We need a radio-controlled model autogyro with two free-turning rotors. My group wants to study how a pair of rotors behaves in slow flight, and we'll build the aircraft ourselves, about ten a year, because students fly them and some will get wrecked. So keep it cheap, with parts that we can remake or buy one at a time. All-up flying mass is 170 g. It runs on a two-cell lithium pack, 7.4 V, with 30 W at full throttle, and I'd like 12 minutes from a charge.

We launch by hand and land on short grass, with no runway. Top speed is about 8 m/s, and it must take full control deflection at that speed, a 3 g pull-up, and a 1 N knock from the front on either rotor head. With the rotors off, the rest has to go into our carrying case, which is 800 x 550 x 300 mm inside. The rotors travel separately, so they must come off and go back on at the field with one small tool.

It has to work with what we own: 72 MHz four-channel transmitters that can mix channels, and two-cell balance chargers with JST XH plugs. Packs are charged outside the aircraft. One more thing: I want to be able to cut the battery off from outside without anyone reaching through the propeller.

## Design

## What the brief means in newtons

- **3 g pull-up.** If the rotors carry everything, each lifts 0.17 kg × 9.81 × 3 / 2 = 2.5 N, or 0.63 N a blade with four blades.
- **Knock.** 1 N aft, about 144 mm above the wing's underside.
- **Tail at 8 m/s.** Dynamic pressure is 39 Pa. A tail panel with its flap has about 0.019 m², so at a force coefficient of 0.8 it carries 0.6 N.
- **Mass.** Battery, motor, radio and the other bought fittings take about 79 g of the 170 g. The structure has to be mostly air.

## Where the rotors, propeller and tail go

| Choice | Taken | Alternative, and why it loses |
|---|---|---|
| Rotors | Side by side at the tips of a stub wing | Tandem: the rear rotor works in the front one's wake, and the hull must become a long stiff beam |
| Propeller | Tractor on a pylon above the wing | On the nose, 32 mm above the keel, a 160 mm propeller reaches 48 mm below it and hits the grass |
| Tail | Two panels in a V, 35° up | Elevator and rudder need a third panel; the transmitters can mix, so two flaps do both jobs |
| Structure | EPP foam of 20 kg/m³ with carbon rods | The same solid shapes in balsa of 150 kg/m³ weigh seven and a half times as much; built-up balsa is light but breaks and is slow to repair |

The case sets the width. Masts 485 mm apart make the airframe 491 mm wide without rotors, and the rotors must then be smaller than 485 mm. At 440 mm their swept circles clear each other by about 43 mm.

The masts lean 11° aft of vertical, so that air comes up through the discs in forward flight. Lift acts along the masts, whose feet are 238 mm behind the nose; the estimated balance point is at 240 mm. The rotors turn opposite ways, with the advancing blades inboard, so their rolling moments oppose each other.

The propeller's lower tip passes about 11 mm above the deck. Its thrust line crosses the balance point some 43 mm above the wing's underside, so power pushes the nose down. With the balance near the underside, the tail must push down with about 2.1 × 43 / 364 = 0.25 N. It can give about 1 N at 8 m/s but only 0.25 N at 4 m/s; below that speed the throttle must be held back, because each further degree of up-thrust lowers the thrust line at the balance point by only about 1 mm.

## A rotor with no hinges

The blades are flat foam, 42 × 4 mm, set 8° nose down so that air from below starts them turning. Each has a 1 mm carbon rod at a third of its chord, which runs 12 mm into a spruce block. The root moment is 0.63 N × 145 mm = 91 N mm, or about 930 MPa in the rod if centrifugal force gives no relief. This is the most highly stressed piece on the aircraft. Pultruded carbon breaks in bending at roughly 1,000 to 1,500 MPa, and an advancing blade carries more than its quarter share. A 1.5 mm rod would see 275 MPa, but eight add 2.6 g.

A brass tube turns on a 3 mm stainless axle. Ball bearings would run more freely, but at an estimated 1,000 rpm the sliding speed is only 0.16 m/s. A collar above a PTFE washer takes the lift. Its set screw stands 0.4 mm deep in a groove; two turns back it out by 0.8 mm and the rotor comes off.

## Getting mast loads into foam

The mast is a 2 mm carbon rod. The knock bends it where it leaves its brass elbow: 1 N × 120 mm / 0.785 mm³ = 153 MPa. The elbow joins it to a 2 mm spar in the wing's underside, but a round spar can't stop the mast rotating fore and aft. A plywood rib in the wing tip does that, with a groove that also sets the rake. Behind it the foam sees about 0.03 MPa in shear.

In the pull-up, 2.5 N at 227 mm from the hull's side gives 570 N mm. With about 15 mm between spar and compressed upper foam, the spar carries 38 N, or 12 MPa. The foam is the weaker side: about 0.04 MPa at the crest, where roughly 0.08 MPa squashes it by a quarter.

## Drive and controls

| Axis | Needed | Available |
|---|---|---|
| Propeller | Thrust above the 1.7 N weight is wanted | About 2.1 N at 4 A and 11,000 rpm, estimated |
| Each rotor | Bearing friction only | Turned by the air |
| Each flap, ±25° | 39 Pa × 0.0066 m² × 24 mm = 6 N mm | Servo rated 27 N mm, stall 80 N mm |

A 9 mm servo arm drives a 12 mm horn, so ±34° at the servo gives ±25° at the flap. The 0.9 mm pushrods would buckle at about 0.6 N over their full 319 mm, which is roughly the load. A guide on the boom cuts the longest span to 178 mm and raises that to 2 N. The eyes leave about 1° of play at the flap.

The boom is a 4 × 3 mm carbon tube, stressed to about 57 MPa by both panels. A plywood V sets the dihedral and carries bending across the boom.

## Materials and processes for ten a year

No mould pays at this volume, so everything that we make starts as sheet, plank, bar, tube or wire.

| Pieces | Material | Process | What it asks of the shape |
|---|---|---|---|
| Hull, wing, pylon | EPP foam | Routed from plank | Pockets open to a face, with rounded corners; wing surfaces of straight lines |
| Blades, tail panels, flaps, lids | EPP foam | Routed from sheet | Flat; one blade and one panel shape serve both sides |
| Hub discs, motor plate, tail brace, horns | Plywood | Laser | Flat outlines |
| Tip ribs | Plywood | Routed | Groove cut from one face |
| Pitch blocks | Spruce | Sawn, slotted, drilled | Straight slots; left and right hands |
| Axles; bearing tubes | Stainless steel 303; brass C360 | Turned | Ground bar stays as the journal |
| Collars, propeller holder | Aluminium 6061-T6 | Turned, tapped M2 | Round |
| Bushes; rod guide | ABS | Turned; laser | |
| Mast elbows | Brass C260 | Bent tube | One bend |
| Pushrods, horn links | Spring steel | Bent wire | 1.8 mm bend radius |
| Spar, masts, boom, rods, strips | Carbon fibre | Bought, cut to length | Straight |

Also bought are the 1,850 rpm/V outrunner and its mount, 160 × 80 propeller, 10 A controller, 72 MHz receiver, two 6 g servos and a 500 mAh pack with a JST XH lead. A rubber ring holds the propeller on a short tapered spigot, so that it tips off when struck.

## Wiring and the battery cut-off

The motor leads run down the pylon's front to three bullet connectors and into the hull; swapping any two reverses the motor. A red connector in the hull's left flank, under the wing, is the isolator. On the nose deck it would bring fingers beside a live propeller; here its plug lies 301 − 152 = 149 mm behind the propeller, is reached from behind and draws aft by a loop of its own leads, which stands about 5 mm out. The socket is glued in over 108 mm², so a 5 N pull puts 0.05 MPa into the glue. It begins 52 mm behind the balance point, and a launching hand 90 mm wide, centred there, reaches back 45 mm. The cost is longer pack leads, which run below the deck in a 3 mm slit in the flank, where the propeller can't catch them. The aerial hangs under the boom as far as the tail, and its free end trails.

## Building and mending it

1. Glue in the boom, then add guide, brace, tail panels and flaps.
2. Fit servos, radio and pushrods, and glue the isolator's socket into the flank.
3. Glue spar, ribs, elbows and masts to the wing, and the wing to the hull.
4. Fit the pylon with its motor plate and mount, then the motor.
5. Balance and fit the rotors, then the propeller, and put in the pack last.

One set screw and the three bullet connectors free the motor, and the pack comes out behind a squeezed-in foam lid. Wing and tail are glued, so damage there is repaired in place.

## Check against the brief

| Target | Verdict |
|---|---|
| 170 g flying | To be tested: about 166 g before glue (bought fittings 79, foam 45, carbon 10, the rest 32) |
| Case 800 × 550 × 300 mm | Met: about 699 × 491 × 252 mm, rotors off |
| 7.4 V, 30 W | Voltage met; power to be tested: 7.4 V × an estimated 4 A = 30 W |
| 12 minutes | To be tested: 500 mAh, less the fifth that a lithium pack should keep, allows an average of 2 A; full throttle lasts 6 minutes. If cruising draws more, a bigger pack is needed, and mass saved to carry it |
| 8 m/s, full deflection | Servo torque is ample; flight handling to be tested |
| Slow flight on two rotors | Not shown: the rotors' lift and speed must be worked out, then measured |
| 3 g pull-up | To be tested: the blade rods decide it, and must go to 1.5 mm unless a sum with centrifugal relief clears them |
| 1 N knock | To be tested: 153 MPa in the mast and 0.03 MPa in the foam look safe against roughly 1,000 and 0.2 MPa, but the glue joints need a pull |
| Grass landing | To be tested: it lands on the hull, has no feet and leans on a wing tip; the isolator's loop, about 21 mm above the keel, may catch in the grass and draw the plug, so it needs a recess in the flank |
| Rotors off with one tool | Met: one hex key, one set screw each |
| Transmitter and charger | Met: 72 MHz, four channels; JST XH, pack charged outside |
| Safe battery cut-off | To be tested: the plug is 149 mm behind the propeller, but the socket's glue and the slit's hold need the real leads |
| Cheap, parts replaced singly | Not costed, and to be priced before release; each piece can be remade or bought singly, but glued ones must be cut out |

All the foam is EPP of 20 kg/m³. At 25 kg/m³ it would weigh 45 × 25 / 20 = 56 g and bring the aircraft to 177 g before glue, which misses the target and raises the rotors' loads by 4%. The lighter foam leaves 4 g for glue and the longer pack leads, but only about 1 g with 1.5 mm blade rods, so mass must then be saved elsewhere. It is softer, so the load tests must be made in it. There is no separate roll control, which saves servos and mass but stays open: if the tail can't level the aircraft in a test glide, the wing needs ailerons on the free fourth channel.

Next:

1. Try the connector with the real leads and a launching hand on the hull; no release before that.
2. Weigh one aircraft, glued, in the lighter foam; release waits for this too.
3. Settle the blade rods before any flight.

design.py (build123d, millimetres) builds the pieces and their assembly, and ends with product, the parts list, where each made piece names the folder of its shop programs. Part 1 of 2:

FILE: design.py
"""Twin-rotor radio-controlled autogyro of EPP foam. x runs aft from the nose, y to the right wing, z up from the keel."""
from math import acos, atan, atan2, cos, degrees, hypot, pi, radians, sin, tan

from build123d import *


GLUE = 0.1  # play of a glued seat
GRIP, PACK_GRIP = 1, 0.4  # by how much foam is squeezed where it grips; less round the battery, which is drawn out by hand
SLIP = 0.02  # play of a hub on the ground shaft
FOAM_STOCK = "EPP foam, 20 kg/m3"
CARBON_DENSITY = 1.55e-3  # g/mm3
LEFT, RIGHT = -1, 1

# Hull
HULL_W = 30
NOSE_L, NOSE_H, NOSE_TIP_Z = 55, 61, 32
KEEL_END, SEAT_END = 317, 355
NECK_FOOT, NECK_TOP, NECK_R = 174, 183, 22
HEEL_R, DECK_EDGE_R, KEEL_EDGE_R = 6, 10, 4
LID_T, LEDGE, BAY_R, NAIL_NOTCH_R = 4, 3, 3, 3  # the lids' seats
BATTERY_X, BATTERY_Z = 125.5, 24  # middle of the battery bay
HATCH_Z, HATCH_L, HATCH_H = 28, 50, 44  # seat of its lid
LEAD_ROOM_L, LEAD_ROOM_TOP = 31, 47  # over the battery, for its leads and a fingertip
PACK_SLIT, PACK_SLIT_W, PACK_SLIT_DEPTH = [(138, 44), (306, 23)], 3, 10  # in the left flank, close on the pack's two leads
SOCKET_SLOT, SOCKET_SLOT_W = [(267, 36), (289, 36)], 5  # from the isolator into the radio bay
BAY_FRONT, BAY_REAR, BAY_BOTTOM, BAY_TOP = 200, 304, 33, 80  # radio bay
BAY_FLOOR_Y = -1
CHANNEL_W, POCKET_R, SERVO_WAY_H = 4, 2.5, 8  # lead channels; the servo pockets' corners and the way between them
MOTOR_CHANNEL = [(172, 93), (205, 75)]
SERVO_CHANNEL = [(300, 67), (328, 67)]
AERIAL_SLIT, AERIAL_SLIT_W, AERIAL_SLIT_DEPTH = [(300, 76), (308, 88), (SEAT_END, 88)], 2, 8
VENT_X, VENT_Z, VENT_L, VENT_W, VENT_PITCH = 226, 64, 22, 4, 9  # over the speed controller

# Wing, spar and masts; sizes from the leading edge and the flat underside
WING_X, WING_Z, INCIDENCE = 188, 101, 2
SPAN, ROOT_CHORD, TIP_CHORD, ROOT_T, TIP_T = 482, 158, 108, 23, 20
LEADING_R, TRAILING_T, CREST = 6, 2, 0.27
SPAR_X, SPAR_D = 50, 2
ELBOW_D, ELBOW_WALL, ELBOW_R, ELBOW_LEG, ELBOW_H = 3, 0.45, 6, 40, 24  # joins a mast to the spar
NOTCH_W, NOTCH_L, NOTCH_DEPTH, NOTCH_R = 6, 7, 7, 2  # room for the elbow's bend
RIB_AHEAD, RIB_BEHIND, RIB_H, RIB_T = 28, 16, 15, 3  # plywood in the wing tip, from the spar; its groove sets the mast's rake
MAST_Y = (SPAN + ELBOW_D) / 2
MAST_D, MAST_RAKE, HUB_HEIGHT = 2, 9, 141
TAPE_T = 0.15
TIP_TAPE_L, TIP_TAPE_W, TIP_TAPE_Z = 26, 7, 6  # straps the elbow into its rib

# Rotors
ROTOR_D, BLADES, BLADE_W, BLADE_T, BLADE_PITCH = 440, 4, 42, 4, 8
BLADE_ROOT, BLADE_ROOT_W, BLADE_CORNER_R = 9, 17, 1.5  # the root lies in a slot of the pitch block
ROD_D, ROD_TO, ROD_AHEAD, ROD_GROOVE = 1, 212, 7, 1.2
ROD_SOCKET_D, ROD_SOCKET_L = 1.2, 12  # the rod runs on into the block, bedded in epoxy
ROD_FROM, ROD_RISE = BLADE_ROOT - ROD_SOCKET_L, (BLADE_T + ROD_D) / 2 - ROD_GROOVE
DISC_D, PLY_T = 58, 1
BLOCK_W, BLOCK_H = 28, 10
AXLE_D, AXLE_L, AXLE_SOCKET_L, AXLE_GROOVE_D, AXLE_GROOVE_W = 3, 21, 14, 2.2, 2.1  # steel cap on the mast
TUBE_D, TUBE_BORE, TUBE_L, TUBE_CHAMFER = 4.7, 3.1, 14, 0.2
BUSH_D, BUSH_L, BUSH_CHAMFER, COLLAR_D = 6, 4, 0.8, 8
SET_SCREW_L = 3  # ISO 4026 M2
THRUST_D, THRUST_BORE, THRUST_T, END_FLOAT = 7, 3.2, 0.5, 0.5  # PTFE washer M3
AXLE_Z, COLLAR_Z = HUB_HEIGHT - TUBE_L / 2, TUBE_L + THRUST_T + END_FLOAT  # the axle on its mast; the collar on its axle
DRILL_POINT = 118
ROTOR_PHASE = {LEFT: 33, RIGHT: 75}

# Pylon; sizes as for the wing
MOTOR_X, MOTOR_Z, UP_THRUST = -12, 47, 4
PYLON_H, PYLON_KNEE, PYLON_KNEE_R, PYLON_SLOPE, PYLON_END, PYLON_EDGE_R = 65, 31, 35, 38, 85, 8
NUT_POCKET_D, NUT_POCKET_DEPTH = 24, 4
PIN_X, PIN_Z, PIN_L, PIN_LEAN = 0, 43, 28, 4
PLATE_W, PLATE_H, PLATE_T, PLATE_DROP, PLATE_R, PLATE_BORE = 26, 38, 2, 5, 6, 8

# Outrunner motor; z runs forward from the face of its plate
SCREW_PCD, SCREW_D, SCREW_L, SCREW_HOLE, SCREW_PITCH = 18, 2, 6, 2.2, 0.4  # M2
WASHER_D, WASHER_BORE, WASHER_T = 5, 2.2, 0.3  # ISO 7089 M2
FLANGE_D, FLANGE_T = 23, 1.5
SOCKET_D, SOCKET_L, SOCKET_SCREW_Z = 13, 5, 3  # the mount's socket for the motor's base
NECK_D, POST_D, POST_L = 9, 8, 12
STATOR_D, STATOR_Z, STATOR_H, TEETH, TOOTH_GAP, COIL_BUILD, AIR_GAP = 18, 6.5, 5, 9, 0.8, 0.9, 0.3
BELL_D, BELL_Z, BELL_RIM, BELL_CONE, BELL_TOP, BELL_HUB_D = 24, 5.5, 15, 17, 21, 8
BELL_FLOOR, BELL_VENTS, BELL_VENT_D, BELL_VENT_PCD = 13.5, 6, 4, 14
SHAFT_D, SHAFT_FROM, SHAFT_TO, CLIP_D, CLIP_T = 3, -2, 31, 6, 0.6
HOLDER_Z, HOLDER_D, HOLDER_L, HOLDER_SCREW_Z = 23, 9, 7, 3
SPIGOT_D, SPIGOT_L, SPIGOT_LAND, SPIGOT_CONE = 5, 1.5, 0.5, 20  # short and tapered, so that a struck propeller tips off it
SPIGOT_TIP_D = SPIGOT_D - GLUE / 2 - 2 * (SPIGOT_L - SPIGOT_LAND) * tan(radians(SPIGOT_CONE))
CHAMFER = 0.3
PROP_PITCH, PROP_HUB_D, PROP_HUB_L, PROP_PHASE = 80, 9, 6, 63
PROP_D, PROP_ROOT, PROP_END_CHORD, PROP_CHORD, PROP_ROOT_T, PROP_TIP_T = 160, 3, 5, 16, 2.8, 0.8
BAND_CORD = 1.5
BULLET_X, BULLET_Y, BULLET_Z, BULLET_LEAN, BULLET_PITCH = 168.5, 6, 106, 14, 4  # the motor's plugs, ahead of the neck
BULLET_D, BULLET_PIN_D, BULLET_PIN_L, BULLET_CUP_L, BULLET_SOCKET_L = 3.4, 2, 7, 5, 11  # 2 mm bullet connector

# Boom and V-tail; a panel's x runs aft from its root's front corner, its y along the span
BOOM_D, BOOM_BORE, BOOM_FROM, BOOM_L, BOOM_DROP = 4, 3, 82, 376, 8
TAIL_X, DIHEDRAL, TAIL_T, TAIL_SPAN = 354, 35, 5, 158
TAIL_LEADING = [(9, 52), (30, 106)]
HINGE_X, HINGE_GAP, FLAP_END, FLAP_ROOT, FLAP_CORNER = 106, 0.6, 154, 4, 34
FLAP_BEVEL, FLAP_LAND, FLAP_THROW = 30, 0.5, 25
STRIP_X, STRIP_FROM, STRIP_L, STRIP_W, STRIP_T = 62, 3, 112, 3, 1
BRACE_T, BRACE_REACH, BRACE_RING_D = 2, 40, 8  # plywood V round the boom, lapped to both strips
BRACE_X = STRIP_X + (STRIP_T + BRACE_T) / 2
HINGE_TAPE_W, HINGE_TAPE_FROM, HINGE_TAPE_L = 14, 34, 118
BINDING_X, BINDING_W, BINDING_REACH = 18, 19, 9
HORN_Y, HORN_H, HORN_FROM, HORN_L, HORN_EYE_R, HORN_HOLE = 30, 12, 6, 12, 2.5, 1
GUIDE_X, GUIDE_T, GUIDE_WEB, GUIDE_W, GUIDE_H, GUIDE_RISE = 284, 1.5, 2, 13, 8, 6
GUIDE_ROD_Y, GUIDE_HOLE = 2.2, 1.2
WIRE_D, WIRE_BEND_R, Z_STEP, Z_TAIL, GUIDE_RUN = 0.9, 1.8, 5.6, 4, 16  # Z-bends
LINK_L, SLEEVE_L, SLEEVE_WALL = 34, 16, 0.35

# Servos, sub-micro 6 g; z = 0 under the ears, the output on the z axis
SERVO_X, SERVO_Z, SERVO_THROW = 330, 77, 34
SERVO_L, SERVO_W, SERVO_DOWN, SERVO_UP, SERVO_AXIS = 20, 10, 10, 10, 5
SERVO_EARS, SERVO_EAR_T, SERVO_EAR_PITCH, SERVO_BOSS_D, SERVO_BOSS_H, SERVO_SPLINE = 28, 1.5, 24, 9, 3, 3.9
ARM_R, ARM_T, ARM_Z, ARM_HUB_D, ARM_HOLE = 9, 1.4, 15, 6, 1

# Radio and supply
BATTERY_L, BATTERY_H, BATTERY_T = 45, 31, 12
PCB_T = 1
ESC_X, ESC_Z, ESC_L, ESC_W = 226, 64, 24, 17
RX_X, RX_Z, RX_L, RX_W = 258, 60, 28, 16
PIN_PITCH, PIN_W, PIN_OUT, CHANNELS, SERVO_PLUG_L = 2.54, 0.64, 6, 4, 14  # 2.54 mm servo header
CONTACT_GRIP = 0.04
XH_L, XH_W, XH_T, XH_PITCH, XH_X, XH_Y = 7.5, 8, 4.5, 2.5, 120, -7  # JST XH, 3 poles: the pack is charged and balanced through it
TAB_W, TAB_STUCK, TAB_FREE, TAB_ROOM = 14, 30, 25, 1  # to pull the pack out by
BATTERY_BAY_DEPTH = LID_T + TAB_ROOM + BATTERY_T
BATTERY_TOP = BATTERY_Z + BATTERY_H / 2

# The red power connector, which lies in the left flank behind the launching hand and is the isolator
PLUG_X, PLUG_Z = 292, 36  # front end of its socket
PLUG_W, PLUG_T, PLUG_BODY, PLUG_NOSE, PLUG_SHROUD, PLUG_PITCH = 6, 4, 7, 5, 9, 2.4  # micro Deans
PLUG_SEAT_DEPTH, PLUG_SEAT_R, PLUG_SEAT_L = 3, 2, 27  # with room for the plug to be drawn aft out of its socket

# Where the links lie
WING = Location((WING_X, 0, WING_Z), (0, INCIDENCE, 0))
FIREWALL = Location((MOTOR_X, 0, MOTOR_Z), (0, UP_THRUST - 90, 0))  # on the wing
MOTOR = WING * FIREWALL * Pos(0, 0, PLATE_T)
SPINNER = MOTOR * Rot(0, 0, PROP_PHASE)
BOOM = WING * Pos(0, 0, -BOOM_DROP)
BOOM_NEST = TAIL_T / 2 / cos(radians(DIHEDRAL))  # the boom lies where the panels' middle planes meet
ROOT_SEAT_Y = -BOOM_NEST * sin(radians(DIHEDRAL))  # its axis, along a panel's span
ROOT_LIP_Y = ROOT_SEAT_Y + (BOOM_D + GLUE) / 2 * sin(radians(DIHEDRAL))
TAIL = BOOM * Pos(TAIL_X, 0, BOOM_NEST)
SIDES = (LEFT, RIGHT)
MAST = {s: WING * Pos(SPAR_X, s * MAST_Y, 0) * Rot(0, MAST_RAKE, 0) for s in SIDES}
AXLE = {s: MAST[s] * Pos(0, 0, AXLE_Z) for s in SIDES}
HUB = {s: MAST[s] * Pos(0, 0, HUB_HEIGHT) * Rot(0, 0, ROTOR_PHASE[s]) for s in SIDES}
PANEL = {s: TAIL * Rot(s * DIHEDRAL, 0, 0) for s in SIDES}
SERVO = {s: Plane((SERVO_X, s * HULL_W / 2, SERVO_Z), x_dir=(0, 0, 1), z_dir=(0, s, 0)).location for s in SIDES}
RADIO_FLOOR = Plane((0, BAY_FLOOR_Y, 0), x_dir=(1, 0, 0), z_dir=(0, 1, 0)).location
ESC = Pos(ESC_X, 0, ESC_Z) * RADIO_FLOOR
RECEIVER = Pos(RX_X, 0, RX_Z) * RADIO_FLOOR
BATTERY = Location((BATTERY_X, BATTERY_BAY_DEPTH - TAPE_T - HULL_W / 2, BATTERY_Z), (90, 0, 0))
CHARGE_PLUG = Pos(XH_X, XH_Y, BATTERY_TOP + XH_W / 2)
PLUG_SEAT = Plane((PLUG_X, PLUG_SEAT_DEPTH - HULL_W / 2, PLUG_Z), x_dir=(-1, 0, 0), z_dir=(0, -1, 0)).location
PLUG = PLUG_SEAT * Pos(-PLUG_SHROUD, 0, PLUG_T / 2)
BULLETS = {k: Location((BULLET_X, BULLET_Y + k * BULLET_PITCH, BULLET_Z), (0, 180 - BULLET_LEAN, 0)) for k in (-1, 0, 1)}
ON_BASE = (Align.CENTER, Align.CENTER, Align.MIN)


def at(place, x=0, y=0, z=0):
    return (place * Pos(x, y, z)).position


def way(place, x=0, y=0, z=0):
    return at(place, x, y, z) - place.position


def seat_z(x):
    return WING_Z - (x - WING_X) * tan(radians(INCIDENCE))


def hull_side(side, depth=0):
    """A sketch plane on the hull's or pylon's flank, or so deep under it."""
    return Plane.XZ.offset(-side * (HULL_W / 2 - depth))


def groove(length, d, depth):
    """A round-bottomed glue groove for a rod, along x under z = 0."""
    with BuildPart() as cutter:
        with BuildSketch(Plane.XY.offset(-depth)):
            SlotCenterToCenter(length, d + GLUE)
        extrude(amount=depth + d)
        fillet(cutter.edges().group_by(Axis.Z)[0], d / 2)
    return cutter.part


def sleeve(d, bore, length):
    with BuildPart() as part:
        with BuildSketch():
            Circle(d / 2)
            if bore:
                Circle(bore / 2, mode=Mode.SUBTRACT)
        extrude(amount=length)
    return part.part


def drilled(d, depth):
    """A blind hole with its drill's point, down from z = 0."""
    with BuildPart() as hole:
        with BuildSketch(Plane.XZ):
            Polygon((0, 0), (0, -depth - d / 2 / tan(radians(DRILL_POINT / 2))), (d / 2, -depth), (d / 2, 0), align=None)
        revolve(axis=Axis.Z)
    return hole.part


def mouths(part, d):
    """The edges at the ends of a bore, lowest first."""
    return part.edges().filter_by(GeomType.CIRCLE).filter_by(lambda edge: abs(edge.radius - d / 2) < 1e-6).sort_by(Axis.Z)


def bent(points, radius, d, bore=0):
    with BuildPart() as part:
        with BuildLine() as path:
            FilletPolyline(*points, radius=radius)
        with BuildSketch(Plane(points[0], z_dir=Vector(points[1]) - Vector(points[0]))):
            Circle(d / 2)
            if bore:
                Circle(bore / 2, mode=Mode.SUBTRACT)
        sweep(path=path.wire())
    return part.part


# ---------------------------------------------------------------- hull


def hull_section(turn):
    """The nose's section; turn runs from 0 at its tip to 90 where it joins the body."""
    full = sin(radians(turn))
    half, top, bottom = HULL_W / 2 * full**0.7, NOSE_TIP_Z + (NOSE_H - NOSE_TIP_Z) * full, NOSE_TIP_Z * (1 - full**1.15)
    blend = cos(radians(turn)) ** 2
    with BuildSketch(Plane.YZ.offset(NOSE_L * (1 - cos(radians(turn))))) as section:
        with Locations((0, (top + bottom) / 2)):
            Rectangle(2 * half, top - bottom)
        for row, r in ((-1, DECK_EDGE_R), (0, KEEL_EDGE_R)):
            fillet(section.vertices().group_by(Axis.Y)[row], min(half, (top - bottom) / 2) * (0.9 * blend + (1 - blend) * r / (HULL_W / 2)))
    return section.sketch


def battery_bay():
    with BuildSketch() as outline:
        with Locations((BATTERY_X, BATTERY_Z)):
            RectangleRounded(BATTERY_L - PACK_GRIP, BATTERY_H - PACK_GRIP, BAY_R)
            RectangleRounded(LEAD_ROOM_L, LEAD_ROOM_TOP - BATTERY_Z, BAY_R, align=(Align.CENTER, Align.MIN))
    return outline.sketch


def battery_hatch():
    with BuildSketch() as outline:
        with Locations((BATTERY_X, HATCH_Z)):
            RectangleRounded(HATCH_L, HATCH_H, BAY_R)
    return outline.sketch


def plug_seat():
    with BuildSketch(Plane(PLUG_SEAT)) as outline:
        with Locations((PLUG_SEAT_R - PLUG_SEAT_L / 2, 0)):
            RectangleRounded(PLUG_SEAT_L, PLUG_W + GLUE, PLUG_SEAT_R)
    return outline.sketch


def radio_bay(grow=0):
    front, rear, bottom, top = BAY_FRONT - grow, BAY_REAR + grow, BAY_BOTTOM - grow, BAY_TOP + grow
    with BuildSketch() as outline:
        Polygon((front, bottom), (rear, bottom), (rear, top), (front, top), align=None)
        fillet(outline.vertices(), BAY_R)
    return outline.sketch


def channel(points, width):
    with BuildSketch() as outline:
        for a, b in zip(points, points[1:]):
            SlotCenterPoint((Vector(a) + Vector(b)) / 2, b, width)
    return outline.sketch


def servo_pocket(height=SERVO_L - GRIP):
    """A servo's pocket, or so much of its lower end."""
    with BuildSketch() as outline:
        with Locations((SERVO_X, SERVO_Z + SERVO_AXIS - SERVO_L + GRIP / 2)):
            RectangleRounded(SERVO_W - GRIP, height, POCKET_R, align=(Align.CENTER, Align.MIN))
    return outline.sketch


def hull_blank():
    """The hull's outer shape: a plank with rounded edges, and a lofted nose."""
    with BuildPart() as blank:
        with BuildSketch(Plane.XZ) as profile:
            Polygon((NOSE_L, 0), (KEEL_END, 0), (SEAT_END, seat_z(SEAT_END)), (NECK_TOP, seat_z(NECK_TOP)), (NECK_FOOT, NOSE_H), (NOSE_L, NOSE_H), align=None)
            fillet(profile.vertices().sort_by_distance((NECK_FOOT, NOSE_H))[0], NECK_R)
            fillet(profile.vertices().sort_by_distance((KEEL_END, 0))[0], HEEL_R)
        extrude(amount=HULL_W / 2, both=True)
        for near, r in (((NECK_FOOT / 2, NOSE_H), DECK_EDGE_R), ((KEEL_END / 2, 0), KEEL_EDGE_R)):
            fillet([blank.edges().sort_by_distance((near[0], s * HULL_W / 2, near[1]))[0] for s in SIDES], r)
        loft([hull_section(turn) for turn in range(6, 91, 6)])
    return blank.part


def make_hull():
    with BuildPart() as hull:
        add(hull_blank())
        for side, outline, depth in (
            (LEFT, battery_hatch(), LID_T),
            (LEFT, battery_bay(), BATTERY_BAY_DEPTH),
            (LEFT, channel(PACK_SLIT, PACK_SLIT_W), PACK_SLIT_DEPTH),
            (LEFT, channel(SOCKET_SLOT, SOCKET_SLOT_W), HULL_W / 2),
            (LEFT, servo_pocket(), SERVO_DOWN),
            (LEFT, servo_pocket(SERVO_WAY_H), HULL_W),
            (RIGHT, servo_pocket(), SERVO_DOWN),
            (RIGHT, radio_bay(LEDGE), LID_T),
            (RIGHT, radio_bay(), HULL_W / 2 - BAY_FLOOR_Y),
            (RIGHT, channel(MOTOR_CHANNEL, CHANNEL_W), HULL_W / 2 - BAY_FLOOR_Y),
            (RIGHT, channel(SERVO_CHANNEL, CHANNEL_W), HULL_W / 2 - BAY_FLOOR_Y),
            (RIGHT, channel(AERIAL_SLIT, AERIAL_SLIT_W), AERIAL_SLIT_DEPTH),
        ):
            with BuildSketch(hull_side(side)):
                add(outline)
            extrude(amount=side * depth, mode=Mode.SUBTRACT)
        extrude(plug_seat(), amount=PLUG_T, mode=Mode.SUBTRACT)
        add(WING * Pos(BOOM_FROM + ROOT_CHORD / 2, 0, 0) * groove(ROOT_CHORD, BOOM_D, BOOM_DROP + BOOM_D / 2), mode=Mode.SUBTRACT)
        add(WING * Pos(SPAR_X, 0, 0) * Rot(0, 0, 90) * groove(2 * HULL_W, SPAR_D, SPAR_D / 2), mode=Mode.SUBTRACT)
    return hull.part


def make_battery_lid():
    with BuildPart() as lid:
        with BuildSketch():
            RectangleRounded(HATCH_L + GRIP, HATCH_H + GRIP, BAY_R)
            with Locations((-(HATCH_L + GRIP) / 2, 0)):
                Circle(NAIL_NOTCH_R, mode=Mode.SUBTRACT)
        extrude(amount=LID_T)
    return lid.part


def make_radio_lid():
    with BuildPart() as lid:
        with BuildSketch():
            with Locations((-BAY_FRONT, -BAY_BOTTOM)):
                add(radio_bay(LEDGE + GRIP / 2))
            with Locations((VENT_X - BAY_FRONT, VENT_Z - BAY_BOTTOM)):
                with GridLocations(0, VENT_PITCH, 1, 3):
                    SlotOverall(VENT_L, VENT_W, mode=Mode.SUBTRACT)
        extrude(amount=LID_T)
    return lid.part


# ---------------------------------------------------------------- wing, pylon and masts


def aerofoil(chord, thick):
    """A flat-bottomed section of three tangent arcs."""
    crest, run, rise = CREST * chord, CREST * chord - LEADING_R, thick - LEADING_R
    r = (run**2 + rise**2 - LEADING_R**2) / (2 * (rise - LEADING_R))
    shoulder = Vector(LEADING_R, LEADING_R) + Vector(-run, r - rise).normalized() * LEADING_R
    with BuildSketch() as section:
        with BuildLine():
            ThreePointArc((LEADING_R, 0), (0, LEADING_R), shoulder)
            TangentArc((crest, thick), shoulder, tangent=(-1, 0))
            TangentArc((crest, thick), (chord, TRAILING_T), tangent=(1, 0))
            Polyline((chord, TRAILING_T), (chord, 0), (LEADING_R, 0))
        make_face()
    return section.sketch


def make_wing():
    root, tip = aerofoil(ROOT_CHORD, ROOT_T), aerofoil(TIP_CHORD, TIP_T)
    with BuildPart() as wing:
        for y, section in ((-SPAN / 2, tip), (-HULL_W / 2, root), (HULL_W / 2, root), (SPAN / 2, tip)):
            with BuildSketch(Plane.XZ.offset(y)):
                add(section)
        loft(ruled=True)
        underside = Pos(SPAR_X, 0, 0) * Rot(180, 0, 90)
        add(underside * groove(SPAN, SPAR_D, SPAR_D / 2), mode=Mode.SUBTRACT)
        for side in SIDES:
            add(underside * Pos(side * MAST_Y, 0, 0) * groove(2 * ELBOW_LEG, ELBOW_D, ELBOW_D / 2), mode=Mode.SUBTRACT)
        with BuildSketch():
            with Locations((SPAR_X, -SPAN / 2), (SPAR_X, SPAN / 2)):
                RectangleRounded(NOTCH_W, 2 * NOTCH_L, NOTCH_R)
        extrude(amount=NOTCH_DEPTH, mode=Mode.SUBTRACT)
        with BuildSketch():  # rebates, whose ceilings square the tip ribs to the underside
            with Locations(*((SPAR_X + (RIB_BEHIND - RIB_AHEAD) / 2, side * (MAST_Y - RIB_T / 2)) for side in SIDES)):
                SlotCenterToCenter(RIB_AHEAD + RIB_BEHIND, RIB_T)
        extrude(amount=RIB_H, mode=Mode.SUBTRACT)
    return wing.part


def tip_rib(side):
    """The origin lies on the spar's axis, in the outer face. The elbow's upright lies half sunk in the raked groove; its bend passes through the notch."""
    rake = Rot(0, 0, 90 - MAST_RAKE)
    with BuildPart() as rib:
        with Locations((-RIB_AHEAD, 0, -RIB_T)):
            Box(RIB_AHEAD + RIB_BEHIND, RIB_H, RIB_T, align=Align.MIN)
        add(rake * groove(3 * RIB_H, ELBOW_D, ELBOW_D / 2), mode=Mode.SUBTRACT)
        with BuildSketch(Plane(rake)):
            SlotCenterToCenter(2 * ELBOW_R, ELBOW_D + GLUE)
        extrude(amount=-RIB_T, mode=Mode.SUBTRACT)
        if side == RIGHT:
            mirror(about=Plane.YZ, mode=Mode.REPLACE)
    return rib.part


def make_left_tip_rib():
    return tip_rib(LEFT)


def make_right_tip_rib():
    return tip_rib(RIGHT)


def rib_place(side):
    return WING * Plane((SPAR_X, side * MAST_Y, 0), x_dir=(-side, 0, 0), z_dir=(0, side, 0)).location


def pylon_blank():
    lean = tan(radians(UP_THRUST))
    with BuildPart() as blank:
        with BuildSketch(Plane.XZ) as profile:
            Polygon((MOTOR_X - MOTOR_Z * lean, 0), (PYLON_KNEE + PYLON_H / tan(radians(PYLON_SLOPE)), 0), (PYLON_KNEE, PYLON_H), (MOTOR_X + (PYLON_H - MOTOR_Z) * lean, PYLON_H), align=None)
            fillet(profile.vertices().sort_by_distance((PYLON_KNEE, PYLON_H))[0], PYLON_KNEE_R)
        extrude(amount=HULL_W / 2, both=True)
        fillet([blank.edges().sort_by_distance((0, s * HULL_W / 2, PYLON_H))[0] for s in SIDES], PYLON_EDGE_R)
        with BuildSketch(Plane.XZ):  # the saddle on the wing
            add(aerofoil(ROOT_CHORD, ROOT_T))
            Rectangle(ROOT_CHORD, LEADING_R, align=Align.MIN)
            with Locations((PYLON_END, 0)):
                Rectangle(ROOT_CHORD, PYLON_H, align=Align.MIN)
        extrude(amount=HULL_W, both=True, mode=Mode.SUBTRACT)
    return blank.part


def pin_place(side):
    """The carbon pin in the pylon's flank: x along it, z out of the foam."""
    return Plane((PIN_X, side * HULL_W / 2, PIN_Z), x_dir=(-sin(radians(PIN_LEAN)), 0, cos(radians(PIN_LEAN))), z_dir=(0, side, 0)).location


def make_pylon():
    with BuildPart() as pylon:
        add(pylon_blank())
        with BuildSketch(Plane(FIREWALL)):
            Circle(NUT_POCKET_D / 2)
        extrude(amount=-NUT_POCKET_DEPTH, mode=Mode.SUBTRACT)
        for side in SIDES:
            add(pin_place(side) * groove(PIN_L, ROD_D, ROD_D), mode=Mode.SUBTRACT)
    return pylon.part


def make_pylon_pin():
    return sleeve(ROD_D, 0, PIN_L)


def make_spar():
    return sleeve(SPAR_D, 0, 2 * (MAST_Y - ELBOW_R))


def make_mast():
    return sleeve(MAST_D, 0, AXLE_Z + AXLE_SOCKET_L - ELBOW_R)


ELBOW_PATH = [(0, -ELBOW_LEG, 0), (0, 0, 0), (0, 0, ELBOW_H)]


def make_mast_elbow():
    return bent(ELBOW_PATH, ELBOW_R, ELBOW_D, ELBOW_D - 2 * ELBOW_WALL)


def strap(line, width):
    """A strip of tape whose sticky face follows the line."""
    with BuildPart() as tape:
        with BuildSketch():
            add(Face(line.offset_2d(TAPE_T, side=Side.LEFT, closed=True)))
        extrude(amount=width, dir=(0, 0, 1))
    return tape.part


def make_tip_tape():
    r = ELBOW_D / 2
    shoulder, foot = r * sin(pi / 4), 2 * r * sin(pi / 4)
    with BuildLine() as line:
        Polyline((-TIP_TAPE_L / 2, 0), (-foot, 0), (-shoulder, shoulder))
        ThreePointArc((-shoulder, shoulder), (0, r), (shoulder, shoulder))
        Polyline((shoulder, shoulder), (foot, 0), (TIP_TAPE_L / 2, 0))
    return strap(line.wire(), TIP_TAPE_W)


# ---------------------------------------------------------------- rotors


def make_blade():
    """Flat, so that one shape serves both hands; x along the radius, the leading edge at +y."""
    root, tip, shoulder = BLADE_ROOT, ROTOR_D / 2, BLADE_ROOT + (BLADE_W - BLADE_ROOT_W) / 2
    with BuildPart() as blade:
        with BuildSketch() as outline:
            Polygon((root, -BLADE_ROOT_W / 2), (shoulder, -BLADE_W / 2), (tip, -BLADE_W / 2), (tip, BLADE_W / 2), (shoulder, BLADE_W / 2), (root, BLADE_ROOT_W / 2), align=None)
            fillet(outline.vertices().group_by(Axis.X)[-1], BLADE_CORNER_R)
        extrude(amount=BLADE_T / 2, both=True)
        add(Pos((root + ROD_TO) / 2, ROD_AHEAD, BLADE_T / 2) * groove(ROD_TO - root, ROD_D, ROD_GROOVE), mode=Mode.SUBTRACT)
    return blade.part


def make_blade_rod():
    return sleeve(ROD_D, 0, ROD_TO - ROD_FROM)


def make_hub_disc():
    with BuildPart() as disc:
        with BuildSketch():
            Circle(DISC_D / 2)
            Circle((TUBE_D + GLUE) / 2, mode=Mode.SUBTRACT)
        extrude(amount=PLY_T)
    return disc.part


def blade_seats(side):
    """On the hub, leading edges down. The left rotor turns anticlockwise from above; the right one has its blades turned over."""
    return [Rot(0, 0, k * 360 / BLADES) * Rot(180 + BLADE_PITCH if side == RIGHT else -BLADE_PITCH, 0, 0) for k in range(BLADES)]


def rod_socket(seat):
    """The mouth of a rod's socket, in the floor of its slot; z points along the blade."""
    return seat * Pos(BLADE_ROOT, ROD_AHEAD, ROD_RISE) * Rot(0, 90, 0)


def pitch_block(side):  # a slot in each side holds a blade's root at its pitch, and a socket takes the rod's bending
    with BuildPart() as block:
        Box(BLOCK_W, BLOCK_W, BLOCK_H)
        Hole((TUBE_D + GLUE) / 2)
        for seat in blade_seats(side):
            with Locations(seat * Pos(BLADE_ROOT, 0, 0)):
                Box(BLOCK_W, 2 * BLOCK_W, BLADE_T + GLUE, align=(Align.MIN, Align.CENTER, Align.CENTER), mode=Mode.SUBTRACT)
            add(rod_socket(seat) * drilled(ROD_SOCKET_D, ROD_SOCKET_L), mode=Mode.SUBTRACT)
    return block.part


def make_left_pitch_block():
    return pitch_block(LEFT)


def make_right_pitch_block():
    return pitch_block(RIGHT)


def make_rotor_axle():
    """Glued over the mast's end, so that neither the bearing nor the collar's screw touches the carbon."""
    with BuildPart() as axle:
        Cylinder(AXLE_D / 2, AXLE_L, align=ON_BASE)
        chamfer(axle.edges().sort_by(Axis.Z)[-1], CHAMFER)
        add(Rot(180, 0, 0) * drilled(MAST_D + GLUE, AXLE_SOCKET_L), mode=Mode.SUBTRACT)
        chamfer(mouths(axle, MAST_D + GLUE)[0], TUBE_CHAMFER)
        add(Pos(0, 0, COLLAR_Z + (BUSH_L - AXLE_GROOVE_W) / 2) * sleeve(COLLAR_D, AXLE_GROOVE_D, AXLE_GROOVE_W), mode=Mode.SUBTRACT)
    return axle.part


def make_bearing_tube():
    with BuildPart() as tube:
        Cylinder(TUBE_D / 2, TUBE_L)
        chamfer(tube.edges().filter_by(GeomType.CIRCLE), TUBE_CHAMFER)
        Hole(TUBE_BORE / 2)
        chamfer(mouths(tube, TUBE_BORE), TUBE_CHAMFER)
    return tube.part


def make_bush():
    with BuildPart() as bush:
        Cylinder(BUSH_D / 2, BUSH_L, align=ON_BASE)
        chamfer(bush.edges().sort_by(Axis.Z)[-1], BUSH_CHAMFER)
        Hole((MAST_D + GLUE) / 2)
        chamfer(mouths(bush, MAST_D + GLUE), TUBE_CHAMFER)
    return bush.part


def set_screw_hole(z, reach):
    """An M2 hole from +x to the bore."""
    with BuildPart() as hole:
        with BuildSketch(Plane.YZ):
            with Locations((0, z)):
                Circle(SCREW_D / 2)
        extrude(amount=reach)
    return hole.part


def make_collar():
    """Takes a rotor's lift. Its set screw stands in the axle's groove; slackened two turns, it lets the rotor come off for transport."""
    with BuildPart() as collar:
        Cylinder(COLLAR_D / 2, BUSH_L, align=ON_BASE)
        chamfer(collar.edges().sort_by(Axis.Z)[-1], CHAMFER)
        Hole(TUBE_BORE / 2)
        chamfer(mouths(collar, TUBE_BORE), TUBE_CHAMFER)
        add(set_screw_hole(BUSH_L / 2, COLLAR_D), mode=Mode.SUBTRACT)
    return collar.part


def make_thrust_washer():
    return sleeve(THRUST_D, THRUST_BORE, THRUST_T)


def blades(side):
    return [HUB[side] * seat for seat in blade_seats(side)]


# ---------------------------------------------------------------- motor and propeller


def screw_circle():
    return PolarLocations(SCREW_PCD / 2, 4, start_angle=45)


def make_motor_plate():
    with BuildPart() as plate:
        with BuildSketch():
            with Locations((-PLATE_DROP, 0)):
                RectangleRounded(PLATE_H, PLATE_W, PLATE_R)
            Circle(PLATE_BORE / 2, mode=Mode.SUBTRACT)
            with screw_circle():
                Circle(SCREW_HOLE / 2, mode=Mode.SUBTRACT)
        extrude(amount=PLATE_T)
    return plate.part


def make_motor_mount():
    """Stays on the pylon; the motor slides out of it when the set screw is slackened."""
    with BuildPart() as mount:
        Cylinder(FLANGE_D / 2, FLANGE_T, align=ON_BASE)
        Cylinder(SOCKET_D / 2, SOCKET_L, align=ON_BASE)
        Hole(POST_D / 2)
        chamfer(mouths(mount, POST_D), CHAMFER)
        with screw_circle():
            Hole(SCREW_HOLE / 2)
        add(set_screw_hole(SOCKET_SCREW_Z, SOCKET_D), mode=Mode.SUBTRACT)
    return mount.part


def make_motor_base():  # the bearing tube; its bearings are left undrawn
    with BuildPart() as base:
        Cylinder((POST_D - GLUE / 2) / 2, SOCKET_L, align=ON_BASE)
        chamfer(base.edges().sort_by(Axis.Z)[0], CHAMFER)
        with Locations((0, 0, SOCKET_L)):
            Cylinder(NECK_D / 2, POST_L - SOCKET_L, align=ON_BASE)
        Hole((SHAFT_D + GLUE) / 2)
    return base.part


def make_motor_windings():
    with BuildPart() as stator:
        with Locations((0, 0, STATOR_Z + STATOR_H / 2)):
            Cylinder(STATOR_D / 2, STATOR_H)
            Cylinder(STATOR_D / 2 - COIL_BUILD, STATOR_H + 2 * COIL_BUILD)
            with PolarLocations(STATOR_D / 2, TEETH):
                Box(STATOR_D / 3, TOOTH_GAP, 2 * STATOR_H, mode=Mode.SUBTRACT)
        Hole(NECK_D / 2)
    return stator.part


def make_motor_bell():
    """With its magnets, its shaft and the clip behind the base."""
    bore = STATOR_D / 2 + AIR_GAP
    with BuildPart() as bell:
        with BuildSketch(Plane.XZ):
            Polygon(
                (bore, BELL_Z), (BELL_D / 2, BELL_Z), (BELL_D / 2, BELL_RIM), (BELL_HUB_D / 2, BELL_CONE), (BELL_HUB_D / 2, BELL_TOP), (0, BELL_TOP),
                (0, BELL_FLOOR), (bore, BELL_FLOOR), align=None,
            )
        revolve(axis=Axis.Z)
        with PolarLocations(BELL_VENT_PCD / 2, BELL_VENTS):
            Hole(BELL_VENT_D / 2)
        with Locations((0, 0, SHAFT_FROM)):
            Cylinder(SHAFT_D / 2, SHAFT_TO - SHAFT_FROM, align=ON_BASE)
        chamfer(bell.edges().sort_by(Axis.Z)[-1], CHAMFER)
        with Locations((0, 0, -GLUE - CLIP_T)):
            Cylinder(CLIP_D / 2, CLIP_T, align=ON_BASE)
    return bell.part


def make_prop_holder():
    spigot = (SPIGOT_D - GLUE / 2) / 2
    with BuildPart() as holder:
        with BuildSketch(Plane.XZ):
            Polygon((0, 0), (HOLDER_D / 2, 0), (HOLDER_D / 2, HOLDER_L), (spigot, HOLDER_L), (spigot, HOLDER_L + SPIGOT_LAND), (SPIGOT_TIP_D / 2, HOLDER_L + SPIGOT_L), (0, HOLDER_L + SPIGOT_L), align=None)
        revolve(axis=Axis.Z)
        Hole((SHAFT_D + SLIP) / 2)
        chamfer(mouths(holder, SHAFT_D + SLIP), CHAMFER)
        with Locations(Plane.XZ * Pos(0, HOLDER_SCREW_Z)):
            Hole(SCREW_D / 2)
    return holder.part


def make_propeller():
    with BuildPart() as blade:
        for out in (k / 12 for k in range(13)):
            r = PROP_ROOT + (PROP_D / 2 - PROP_ROOT) * out
            chord, thick = PROP_END_CHORD + (PROP_CHORD - PROP_END_CHORD) * sin(pi * out), PROP_TIP_T + (PROP_ROOT_T - PROP_TIP_T) * (1 - out) ** 4
            twist = degrees(atan(PROP_PITCH / (2 * pi * hypot(r, PROP_HUB_D))))
            with BuildSketch(Plane(Plane.YZ.offset(r).location * Rot(0, 0, twist))):
                with BuildLine():
                    back = ThreePointArc((chord / 2, 0), (0, thick / 2), (-chord / 2, 0))
                    Polyline(back @ 1, (-chord / 2, -thick / 2), (chord / 2, -thick / 2), back @ 0)
                make_face()
        loft()
    with BuildPart() as propeller:
        Cylinder(PROP_HUB_D / 2, PROP_HUB_L)
        with PolarLocations(0, 2):
            add(blade.part)
        Hole(SPIGOT_D / 2)
    return propeller.part


def make_prop_band():
    """An O-ring, stretched from under one holder screw over the propeller's hub to the other."""
    r = BAND_CORD / 2
    hook, crown = HOLDER_SCREW_Z - SCREW_D / 2 - r + 0.1, HOLDER_L + PROP_HUB_L + r - 0.1
    out, wide = HOLDER_D / 2 + BAND_CORD, SPIGOT_D / 2 + r
    half = [(0, out, hook), (wide, out, hook), (wide, out - 1, crown), (wide, 1 - out, crown), (wide, -out, hook), (0, -out, hook)]
    with BuildPart() as band:
        with PolarLocations(0, 2):
            add(bent(half, wide - 0.2, BAND_CORD))
    return band.part


def make_screw():  # ISO 7045 M2 x 6
    with BuildPart() as screw:
        Cylinder(2, 1.6, align=ON_BASE)
        fillet(screw.edges().sort_by(Axis.Z)[-1], 0.9)
        Cylinder(SCREW_D / 2, SCREW_L, align=(Align.CENTER, Align.CENTER, Align.MAX))
        with Locations((0, 0, 1.6)):
            Box(2, 0.5, 1.8, mode=Mode.SUBTRACT)
            Box(0.5, 2, 1.8, mode=Mode.SUBTRACT)
    return screw.part


def make_set_screw():  # ISO 4026 M2 x 3
    with BuildPart() as screw:
        Cylinder(SCREW_D / 2, SET_SCREW_L, align=(Align.CENTER, Align.CENTER, Align.MAX))
        chamfer(screw.edges().sort_by(Axis.Z)[0], 0.25)
        with BuildSketch():
            RegularPolygon(0.45, 6, major_radius=False)
        extrude(amount=-1, mode=Mode.SUBTRACT)
    return screw.part


def make_washer():
    return sleeve(WASHER_D, WASHER_BORE, WASHER_T)


def make_nut():  # ISO 4032 M2
    with BuildPart() as nut:
        with BuildSketch():
            RegularPolygon(2, 6, major_radius=False, rotation=30)
            Circle(SCREW_D / 2, mode=Mode.SUBTRACT)
        extrude(amount=1.6)
    return nut.part


# ---------------------------------------------------------------- tail and linkage


def make_boom():
    return sleeve(BOOM_D, BOOM_BORE, BOOM_L)


def panel_outline():
    rear = HINGE_X - HINGE_GAP / 2
    with BuildSketch() as outline:
        with BuildLine():
            leading = ThreePointArc((0, ROOT_LIP_Y), *TAIL_LEADING)
            TangentArc(leading @ 1, (rear, TAIL_SPAN), tangent=leading % 1)
            Polyline((rear, TAIL_SPAN), (rear, ROOT_LIP_Y), leading @ 0)
        make_face()
    return outline.sketch


def make_tail_panel():
    """Its root edge is mitred from both faces and hollowed to the boom, so that it serves either side."""
    with BuildPart() as panel:
        with BuildSketch():
            add(panel_outline())
            with Locations((STRIP_X, STRIP_FROM + STRIP_L / 2)):
                SlotCenterToCenter(STRIP_L, STRIP_T + GLUE, rotation=90, mode=Mode.SUBTRACT)
            with Locations((BRACE_X, 0)):
                SlotCenterToCenter(2 * BRACE_REACH, BRACE_T + GLUE, rotation=90, mode=Mode.SUBTRACT)
        extrude(amount=TAIL_T / 2, both=True)
        with BuildSketch(Plane.YZ):
            Polygon((ROOT_SEAT_Y, 0), (-ROOT_SEAT_Y, TAIL_T), (-TAIL_T, TAIL_T), (-TAIL_T, -TAIL_T), (-ROOT_SEAT_Y, -TAIL_T), align=None)
            with Locations((ROOT_SEAT_Y, 0)):
                Circle((BOOM_D + GLUE) / 2)
        extrude(amount=HINGE_X, both=True, mode=Mode.SUBTRACT)
    return panel.part


def make_tail_brace():  # sets the dihedral, and carries each panel's bending across the boom
    with BuildPart() as brace:
        with BuildSketch():
            Circle(BRACE_RING_D / 2)
            for angle in (DIHEDRAL, 180 - DIHEDRAL):
                Rectangle(BRACE_REACH - ROOT_SEAT_Y, TAIL_T, rotation=angle, align=(Align.MIN, Align.CENTER))
            Circle((BOOM_D + GLUE) / 2, mode=Mode.SUBTRACT)
        extrude(amount=BRACE_T / 2, both=True)
    return brace.part


def make_tail_strip():
    with BuildPart() as strip:
        Box(STRIP_T, STRIP_L, STRIP_W, align=ON_BASE)
    return strip.part


def flap_outline(side):
    """The origin lies on the hinge line, at the panel's root."""
    front, chord = HINGE_GAP / 2, FLAP_END - HINGE_X
    with BuildSketch() as outline:
        Polygon((front, FLAP_ROOT), (chord, FLAP_CORNER), (chord, TAIL_SPAN), (front, TAIL_SPAN), align=None)
        with Locations((HORN_FROM + HORN_L / 2, HORN_Y)):
            SlotCenterToCenter(HORN_L, PLY_T + GLUE, mode=Mode.SUBTRACT)
        if side == LEFT:
            mirror(about=Plane.XZ, mode=Mode.REPLACE)
    return outline.sketch


def flap(side):
    front, bevel = HINGE_GAP / 2, (TAIL_T - FLAP_LAND) * tan(radians(FLAP_BEVEL))
    with BuildPart() as part:
        extrude(flap_outline(side), amount=TAIL_T, dir=(0, 0, -1))
        with BuildSketch(Plane.XZ):
            Polygon((front, -FLAP_LAND), (front, -TAIL_T), (front + bevel, -TAIL_T), align=None)
        extrude(amount=TAIL_SPAN, both=True, mode=Mode.SUBTRACT)
    return part.part


def make_left_flap():
    return flap(LEFT)


def make_right_flap():
    return flap(RIGHT)


def make_horn():
    """The origin lies on the hinge line, and the eye stands straight above it."""
    rear, shoulder = HORN_FROM + HORN_L, 2
    with BuildPart() as horn:
        with BuildSketch():
            with BuildLine():
                eye = CenterArc((0, HORN_H), HORN_EYE_R, 55, 140)
                Polyline(eye @ 1, (HORN_FROM - 2 * shoulder, 0), (HORN_FROM, 0), (HORN_FROM, -TAIL_T), (rear, -TAIL_T), (rear, 0), (rear + shoulder, 0), (rear + shoulder, shoulder / 2), eye @ 0)
            make_face()
            with Locations((0, HORN_H)):
                Circle(HORN_HOLE / 2, mode=Mode.SUBTRACT)
        extrude(amount=PLY_T / 2, both=True)
    return horn.part


def make_hinge_tape():
    with BuildPart() as tape:
        Box(HINGE_TAPE_W, HINGE_TAPE_L, TAPE_T, align=ON_BASE)
    return tape.part


def make_tail_binding():
    """Tape from one panel's underside round the boom to the other's; the origin is the boom's axis."""
    a, r = radians(DIHEDRAL), BOOM_D / 2
    corner = Vector(TAIL_T * sin(a), BOOM_NEST - TAIL_T * cos(a))
    wrap = atan2(corner.Y, corner.X) - acos(r / corner.length)
    end, touch = corner + Vector(cos(a), sin(a)) * BINDING_REACH, Vector(cos(wrap), sin(wrap)) * r
    over = lambda p: (-p.X, p.Y)
    with BuildLine() as line:
        Polyline(end, corner, touch)
        ThreePointArc(touch, (0, -r), over(touch))
        Polyline(over(touch), over(corner), over(end))
    return strap(line.wire(), BINDING_W)


def make_rod_guide():
    with BuildPart() as guide:
        with BuildSketch():
            Circle(BOOM_D / 2 + GUIDE_WEB)
            with Locations((0, GUIDE_RISE)):
                SlotOverall(GUIDE_W, GUIDE_H)
            Circle((BOOM_D + GLUE) / 2, mode=Mode.SUBTRACT)
            with Locations(*((s * GUIDE_ROD_Y, GUIDE_RISE) for s in SIDES)):
                Circle(GUIDE_HOLE / 2, mode=Mode.SUBTRACT)
        extrude(amount=GUIDE_T / 2, both=True)
    return guide.part


def arm_eye(side):
    return at(SERVO[side], ARM_R, 0, ARM_Z + ARM_T / 2)


def horn_eye(side):
    return at(PANEL[side], HINGE_X, side * HORN_Y, HORN_H)


def guide_point(side, run):
    return at(BOOM, GUIDE_X + run, side * GUIDE_ROD_Y, GUIDE_RISE)


def link_place(side):
    """At the horn's eye: y outward along the hinge, x aft in the plane that holds the pushrod."""
    out, aft = way(PANEL[side], y=side), horn_eye(side) - guide_point(side, GUIDE_RUN)
    return Plane(horn_eye(side), x_dir=aft - out * aft.dot(out), z_dir=aft.cross(out)).location


LINK_AIM = (at(link_place(RIGHT).inverse(), *guide_point(RIGHT, GUIDE_RUN)) + Vector(0, Z_STEP / 2)).normalized()
LINK_PATH = [Vector(0, -Z_STEP / 2) + LINK_AIM * LINK_L, Vector(0, -Z_STEP / 2), Vector(0, Z_STEP / 2), Vector(Z_TAIL, Z_STEP / 2)]


def pushrod_path(side):
    """From the servo arm's eye: a Z-bend, in to the guide on the boom, and out again to lie on the horn link."""
    eye, step = arm_eye(side), Vector(0, side * Z_STEP / 2, 0)
    lift = way(link_place(side), z=side * WIRE_D)
    end = at(link_place(side), *(LINK_PATH[0] - LINK_AIM * SLEEVE_L))
    return [-step - Vector(Z_TAIL, 0, 0), -step, step, *(p + lift - eye for p in (guide_point(side, -GUIDE_RUN), guide_point(side, GUIDE_RUN), end))]


def make_left_pushrod():
    return bent(pushrod_path(LEFT), WIRE_BEND_R, WIRE_D)


def make_right_pushrod():
    return bent(pushrod_path(RIGHT), WIRE_BEND_R, WIRE_D)


def make_horn_link():
    return bent(LINK_PATH, WIRE_BEND_R, WIRE_D)


def make_rod_sleeve():
    with BuildPart() as shrunk:
        with BuildSketch():
            SlotCenterToCenter(WIRE_D, WIRE_D + 2 * SLEEVE_WALL)
            SlotCenterToCenter(WIRE_D, WIRE_D + GLUE / 4, mode=Mode.SUBTRACT)
        extrude(amount=SLEEVE_L)
    return shrunk.part


def sleeve_place(side):
    return link_place(side) * Plane(LINK_PATH[0] + Vector(0, 0, side * WIRE_D / 2), x_dir=(0, 0, 1), z_dir=-LINK_AIM).location


# ---------------------------------------------------------------- servos, radio and supply


def make_servo_case():
    middle, top = SERVO_AXIS - SERVO_L / 2, SERVO_UP + SERVO_BOSS_H
    with BuildPart() as case:
        with BuildSketch(Plane.XY.offset(-SERVO_DOWN)):
            with Locations((middle, 0)):
                RectangleRounded(SERVO_L, SERVO_W, 1.5)
        extrude(amount=SERVO_DOWN + SERVO_UP)
        with BuildSketch():
            with Locations((middle, 0)):
                RectangleRounded(SERVO_EARS, SERVO_W - 2, 1)
                with GridLocations(SERVO_EAR_PITCH, 0, 2, 1):
                    Circle(0.9, mode=Mode.SUBTRACT)
        extrude(amount=SERVO_EAR_T)
        with BuildSketch(Plane.XY.offset(SERVO_UP)):
            Circle(SERVO_BOSS_D / 2)
            with Locations((-SERVO_AXIS, 0)):
                Circle(SERVO_BOSS_D / 4)
        extrude(amount=SERVO_BOSS_H)
        with Locations((0, 0, top)):
            Hole((SERVO_SPLINE + GLUE) / 2, SERVO_BOSS_H)
    return case.part


def make_servo_arm():
    """The output shaft with its arm."""
    hub = SERVO_UP + SERVO_BOSS_H + 0.3
    with BuildPart() as arm:
        with Locations((0, 0, SERVO_UP)):
            Cylinder(SERVO_SPLINE / 2, ARM_Z - SERVO_UP, align=ON_BASE)
        with Locations((0, 0, hub)):
            Cylinder(ARM_HUB_D / 2, ARM_Z + ARM_T - hub, align=ON_BASE)
        with BuildSketch(Plane.XY.offset(ARM_Z)):
            SlotCenterPoint((ARM_R / 2, 0), (ARM_R, 0), 4 * ARM_HOLE)
            with Locations((ARM_R, 0), (ARM_R - 3, 0)):
                Circle(ARM_HOLE / 2, mode=Mode.SUBTRACT)
        extrude(amount=ARM_T)
        with Locations((0, 0, ARM_Z + ARM_T)):
            Cylinder(1.6, 0.8, align=ON_BASE)  # the arm's screw
    return arm.part


def make_battery():
    with BuildPart() as pack:
        for cell in (0, 1):
            with Locations((0, 0, cell * BATTERY_T / 2)):
                Box(BATTERY_L, BATTERY_H, BATTERY_T / 2, align=ON_BASE)
        fillet(pack.edges().filter_by(Axis.Z), BAY_R)
    return pack.part


def make_pull_tab():
    """Stuck behind the pack and round its front end. The tail is doubled, so that it sticks to nothing, and lies loose under the lid."""
    front = -BATTERY_L / 2
    with BuildLine() as line:
        Polyline((front + TAB_STUCK, 0), (front, 0), (front, BATTERY_T), (front + TAB_FREE, BATTERY_T + TAB_ROOM - 2 * TAPE_T))
    return strap(line.wire(), TAB_W)


def make_controller_board():
    with BuildPart() as board:
        Box(ESC_L, ESC_W, PCB_T, align=ON_BASE)
    return board.part


def make_controller_parts():
    """Six transistors, the processor and the 5 V regulator, on their common underfill."""
    with BuildPart() as parts:
        Box(ESC_L - 6, ESC_W - 1, 0.2, align=ON_BASE)
        with Locations((-4.5, 0)):
            with GridLocations(4.5, 5.2, 2, 3):
                Box(3.5, 4.5, 1.6, align=ON_BASE)
        with Locations((4.5, -4)):
            Box(6, 6, 1.2, align=ON_BASE)
        with Locations((4.5, 4)):
            Box(6.5, 6, 2.3, align=ON_BASE)
    return parts.part


def make_receiver_board():
    with BuildPart() as board:
        Box(RX_L, RX_W, PCB_T, align=ON_BASE)
        with Locations((-9, -4, PCB_T), (-9, 3, PCB_T)):
            Box(5, 5, 5, align=ON_BASE)  # tuning coils
        with Locations((5, 0, PCB_T)):
            Box(5, 10, 1.6, align=ON_BASE)  # decoder
    return board.part


def make_receiver_crystal():
    with BuildPart() as crystal:
        with BuildSketch():
            SlotOverall(11, 4.6, rotation=90)
        extrude(amount=9)
    return crystal.part


def make_receiver_header():
    with BuildPart() as header:
        Box(PIN_PITCH, CHANNELS * PIN_PITCH, 3 * PIN_PITCH, align=(Align.MAX, Align.CENTER, Align.CENTER))
        with BuildSketch(Plane.YZ):
            with GridLocations(PIN_PITCH, PIN_PITCH, CHANNELS, 3):
                Rectangle(PIN_W, PIN_W)
        extrude(amount=PIN_OUT)
    return header.part

def make_servo_plug():
    with BuildPart() as plug:
        Box(SERVO_PLUG_L, PIN_PITCH - GLUE, 3 * PIN_PITCH, align=(Align.MIN, Align.CENTER, Align.CENTER))
        chamfer(plug.edges().filter_by(Axis.X).group_by(Axis.Y)[-1], 0.5)  # the key
        with BuildSketch(Plane.YZ):
            with GridLocations(0, PIN_PITCH, 1, 3):
                Rectangle(PIN_W - CONTACT_GRIP, PIN_W)
        extrude(amount=PIN_OUT + 1, mode=Mode.SUBTRACT)
    return plug.part


def make_charging_plug():
    with BuildPart() as plug:
        Box(XH_L, XH_T, XH_W, align=(Align.MAX, Align.CENTER, Align.CENTER))
        chamfer(plug.edges().filter_by(Axis.X).group_by(Axis.Y)[-1], 0.6)  # the key
        with BuildSketch(Plane.YZ.offset(-XH_L)):
            with GridLocations(0, XH_PITCH, 1, 3):
                Rectangle(1, 1)
        extrude(amount=XH_L / 2, mode=Mode.SUBTRACT)
    return plug.part


def plug_nose(grow=0):
    with BuildPart() as nose:
        Box(PLUG_NOSE, PLUG_W - 1.4 + grow, PLUG_T - 1.4 + grow, align=(Align.MIN, Align.CENTER, Align.CENTER))
        chamfer(nose.edges().filter_by(Axis.X).group_by(Axis.Y)[-1], 0.6)  # the key
    return nose.part


def make_battery_plug():
    with BuildPart() as plug:
        Box(PLUG_BODY, PLUG_W, PLUG_T, align=(Align.MAX, Align.CENTER, Align.CENTER))
        fillet(plug.edges().filter_by(Axis.X), 0.6)
        add(plug_nose(CONTACT_GRIP))
    return plug.part


def make_battery_socket():
    with BuildPart() as socket:
        Box(PLUG_SHROUD, PLUG_W, PLUG_T, align=(Align.MIN, Align.CENTER, Align.CENTER))
        fillet(socket.edges().filter_by(Axis.X), 0.6)
        add(plug_nose(), mode=Mode.SUBTRACT)
    return socket.part


def make_bullet_plug():
    with BuildPart() as plug:
        Cylinder(BULLET_D / 2, BULLET_CUP_L, align=(Align.CENTER, Align.CENTER, Align.MAX))
        Cylinder(BULLET_PIN_D / 2, BULLET_PIN_L, align=ON_BASE)  # its sprung leaves are drawn closed
        chamfer(plug.edges().sort_by(Axis.Z)[-1], CHAMFER)
    return plug.part


def make_bullet_socket():
    with BuildPart() as socket:
        Cylinder(BULLET_D / 2, BULLET_SOCKET_L, align=ON_BASE)
        Cylinder(BULLET_PIN_D / 2, BULLET_PIN_L + 0.5, align=ON_BASE, mode=Mode.SUBTRACT)
    return socket.part


# ---------------------------------------------------------------- helpers for the product's description

ALONG_X, ACROSS_X = Rot(0, 90, 0), Plane.YZ.location
HEADER = RECEIVER * Pos(RX_L / 2, 0, PCB_T + 1.5 * PIN_PITCH)
SERVO_PLUGS = [HEADER * Pos(0, (k - (CHANNELS - 1) / 2) * PIN_PITCH, 0) for k in (0, 1, 3)]
POLES = [(-1, "black rubber"), (1, "red rubber")]
CORES = [(-1, "#4a2a18 rubber"), (0, "red rubber"), (1, "orange rubber")]  # a servo lead's ground, 5 V and signal
# The power leads: x, y and z midway between the poles, then the red pole's offset in x and z
SOCKET_LEAD = [
    (280, -8, 36, 0, -0.9), (266, 1, 36, 0, -0.8), (258, 2, 36, 0, -0.8), (228, 2, 36, 0, -0.8), (218, 2, 37, 0, -0.8),
    (208, 2.5, 42.5, -0.6, -0.6), (204.5, 2.5, 49, -0.8, 0), (208, 2.5, 57, -0.6, 0.6),
]
PACK_LEAD = [
    (112.5, -0.5, BATTERY_TOP, -0.9, 0), (115.5, -0.5, 43.3, -0.6, 0.6), (122, -0.5, 45, 0, 0.7), (130, -1.8, 45, 0, 0.7), (138, -5.5, 44, 0, 0.7),
    (146, -8.5, 43, 0, 0.7), (154, -8.5, 42, 0, 0.7), (282, -8.5, 26, 0, 0.7), (290, -9, 25, 0, 0.7), (298, -12, 24, 0, 0.7), (306, -16, 23, 0, 0.7),
    (314, -17.5, 22, 0, 0.7), (320.5, -19, 29, -0.9, 0), (314, -17, 36, 0, -1),
]  # along the flank's slit, then in a loop to pull the plug by
NAME = {LEFT: "left", RIGHT: "right"}
NUMBER = {LEFT: 1, RIGHT: 2}


def copies(piece, count, first=1):
    return [f"{piece}-{first + k}" for k in range(count)]


def share(piece, count, side):
    """The copies of a piece that belong to one side."""
    return copies(piece, count, 1 + count * (side == RIGHT))


def put(names, direction=None, travel=20, **more):
    step = {"put": [names] if isinstance(names, str) else names, **more}
    return {**step, "from": tuple(direction), "travel": travel} if direction is not None else step


def cable(d, finish, *points):
    points = [Vector(p) for p in points]
    runs = [(b - a).normalized() for a, b in zip(points, points[1:])]
    heads = [runs[0], *((a + b).normalized() for a, b in zip(runs, runs[1:])), runs[-1]]
    return {"d": d, "finish": finish, "through": [["airframe", tuple(p), tuple(h)] for p, h in zip(points, heads)]}


def handed(piece, side):
    return f"{NAME[side].title()} {piece}-1"


def rotor_copies(side):
    return [*share("Hub disc", 2, side), handed("pitch block", side), *share("Bearing tube", 1, side), *share("Blade", BLADES, side), *share("Blade rod", BLADES, side)]


def rotor_joins(side):
    discs, tube, block = share("Hub disc", 2, side), f"Bearing tube-{NUMBER[side]}", handed("pitch block", side)
    pairs = [(tube, block), *((disc, other) for disc in discs for other in (tube, block))]
    for blade, rod in zip(share("Blade", BLADES, side), share("Blade rod", BLADES, side)):
        pairs += [(rod, blade), (rod, block), (blade, block)]
    return pairs


def rotor_steps(side):
    up, n, discs = way(MAST[side], z=1), NUMBER[side], share("Hub disc", 2, side)
    steps = [put(handed("pitch block", side)), put(f"Bearing tube-{n}", up), put(discs[0], -up), put(discs[1], up)]
    groups = []
    for blade, rod, place in zip(share("Blade", BLADES, side), share("Blade rod", BLADES, side), blades(side)):
        groups.append({"group": blade.lower(), "steps": [put(blade), put(rod, way(place, z=1), 5)]})
        steps.append(put("@" + blade.lower(), way(place, x=1), 40))
    rotor = f"{NAME[side]} rotor"
    return [
        *groups, {"group": rotor, "steps": steps}, put(f"Bush-{n}", up, 40), put(f"Rotor axle-{n}", up), put("@" + rotor, up, 40),
        put(f"Thrust washer-{n}", up), put(f"Collar-{n}", up), put(f"Set screw-{n}", way(MAST[side], x=1), 5),
    ]


def tail_steps(side):
    n, flap_name, up = NUMBER[side], f"{NAME[side].title()} flap-1", way(PANEL[side], z=1)
    return [
        {"group": f"{NAME[side]} panel", "steps": [put(f"Tail panel-{n}"), put(f"Tail strip-{n}", -up, 8)]},
        put(f"@{NAME[side]} panel", way(PANEL[side], y=side), BRACE_REACH + 5),
        {"group": f"{NAME[side]} flap", "steps": [put(flap_name), put(f"Horn-{n}", up, 10)]},
        put(f"@{NAME[side]} flap", way(TAIL, x=1)),
        put(f"Hinge tape-{n}", up, 10),
    ]
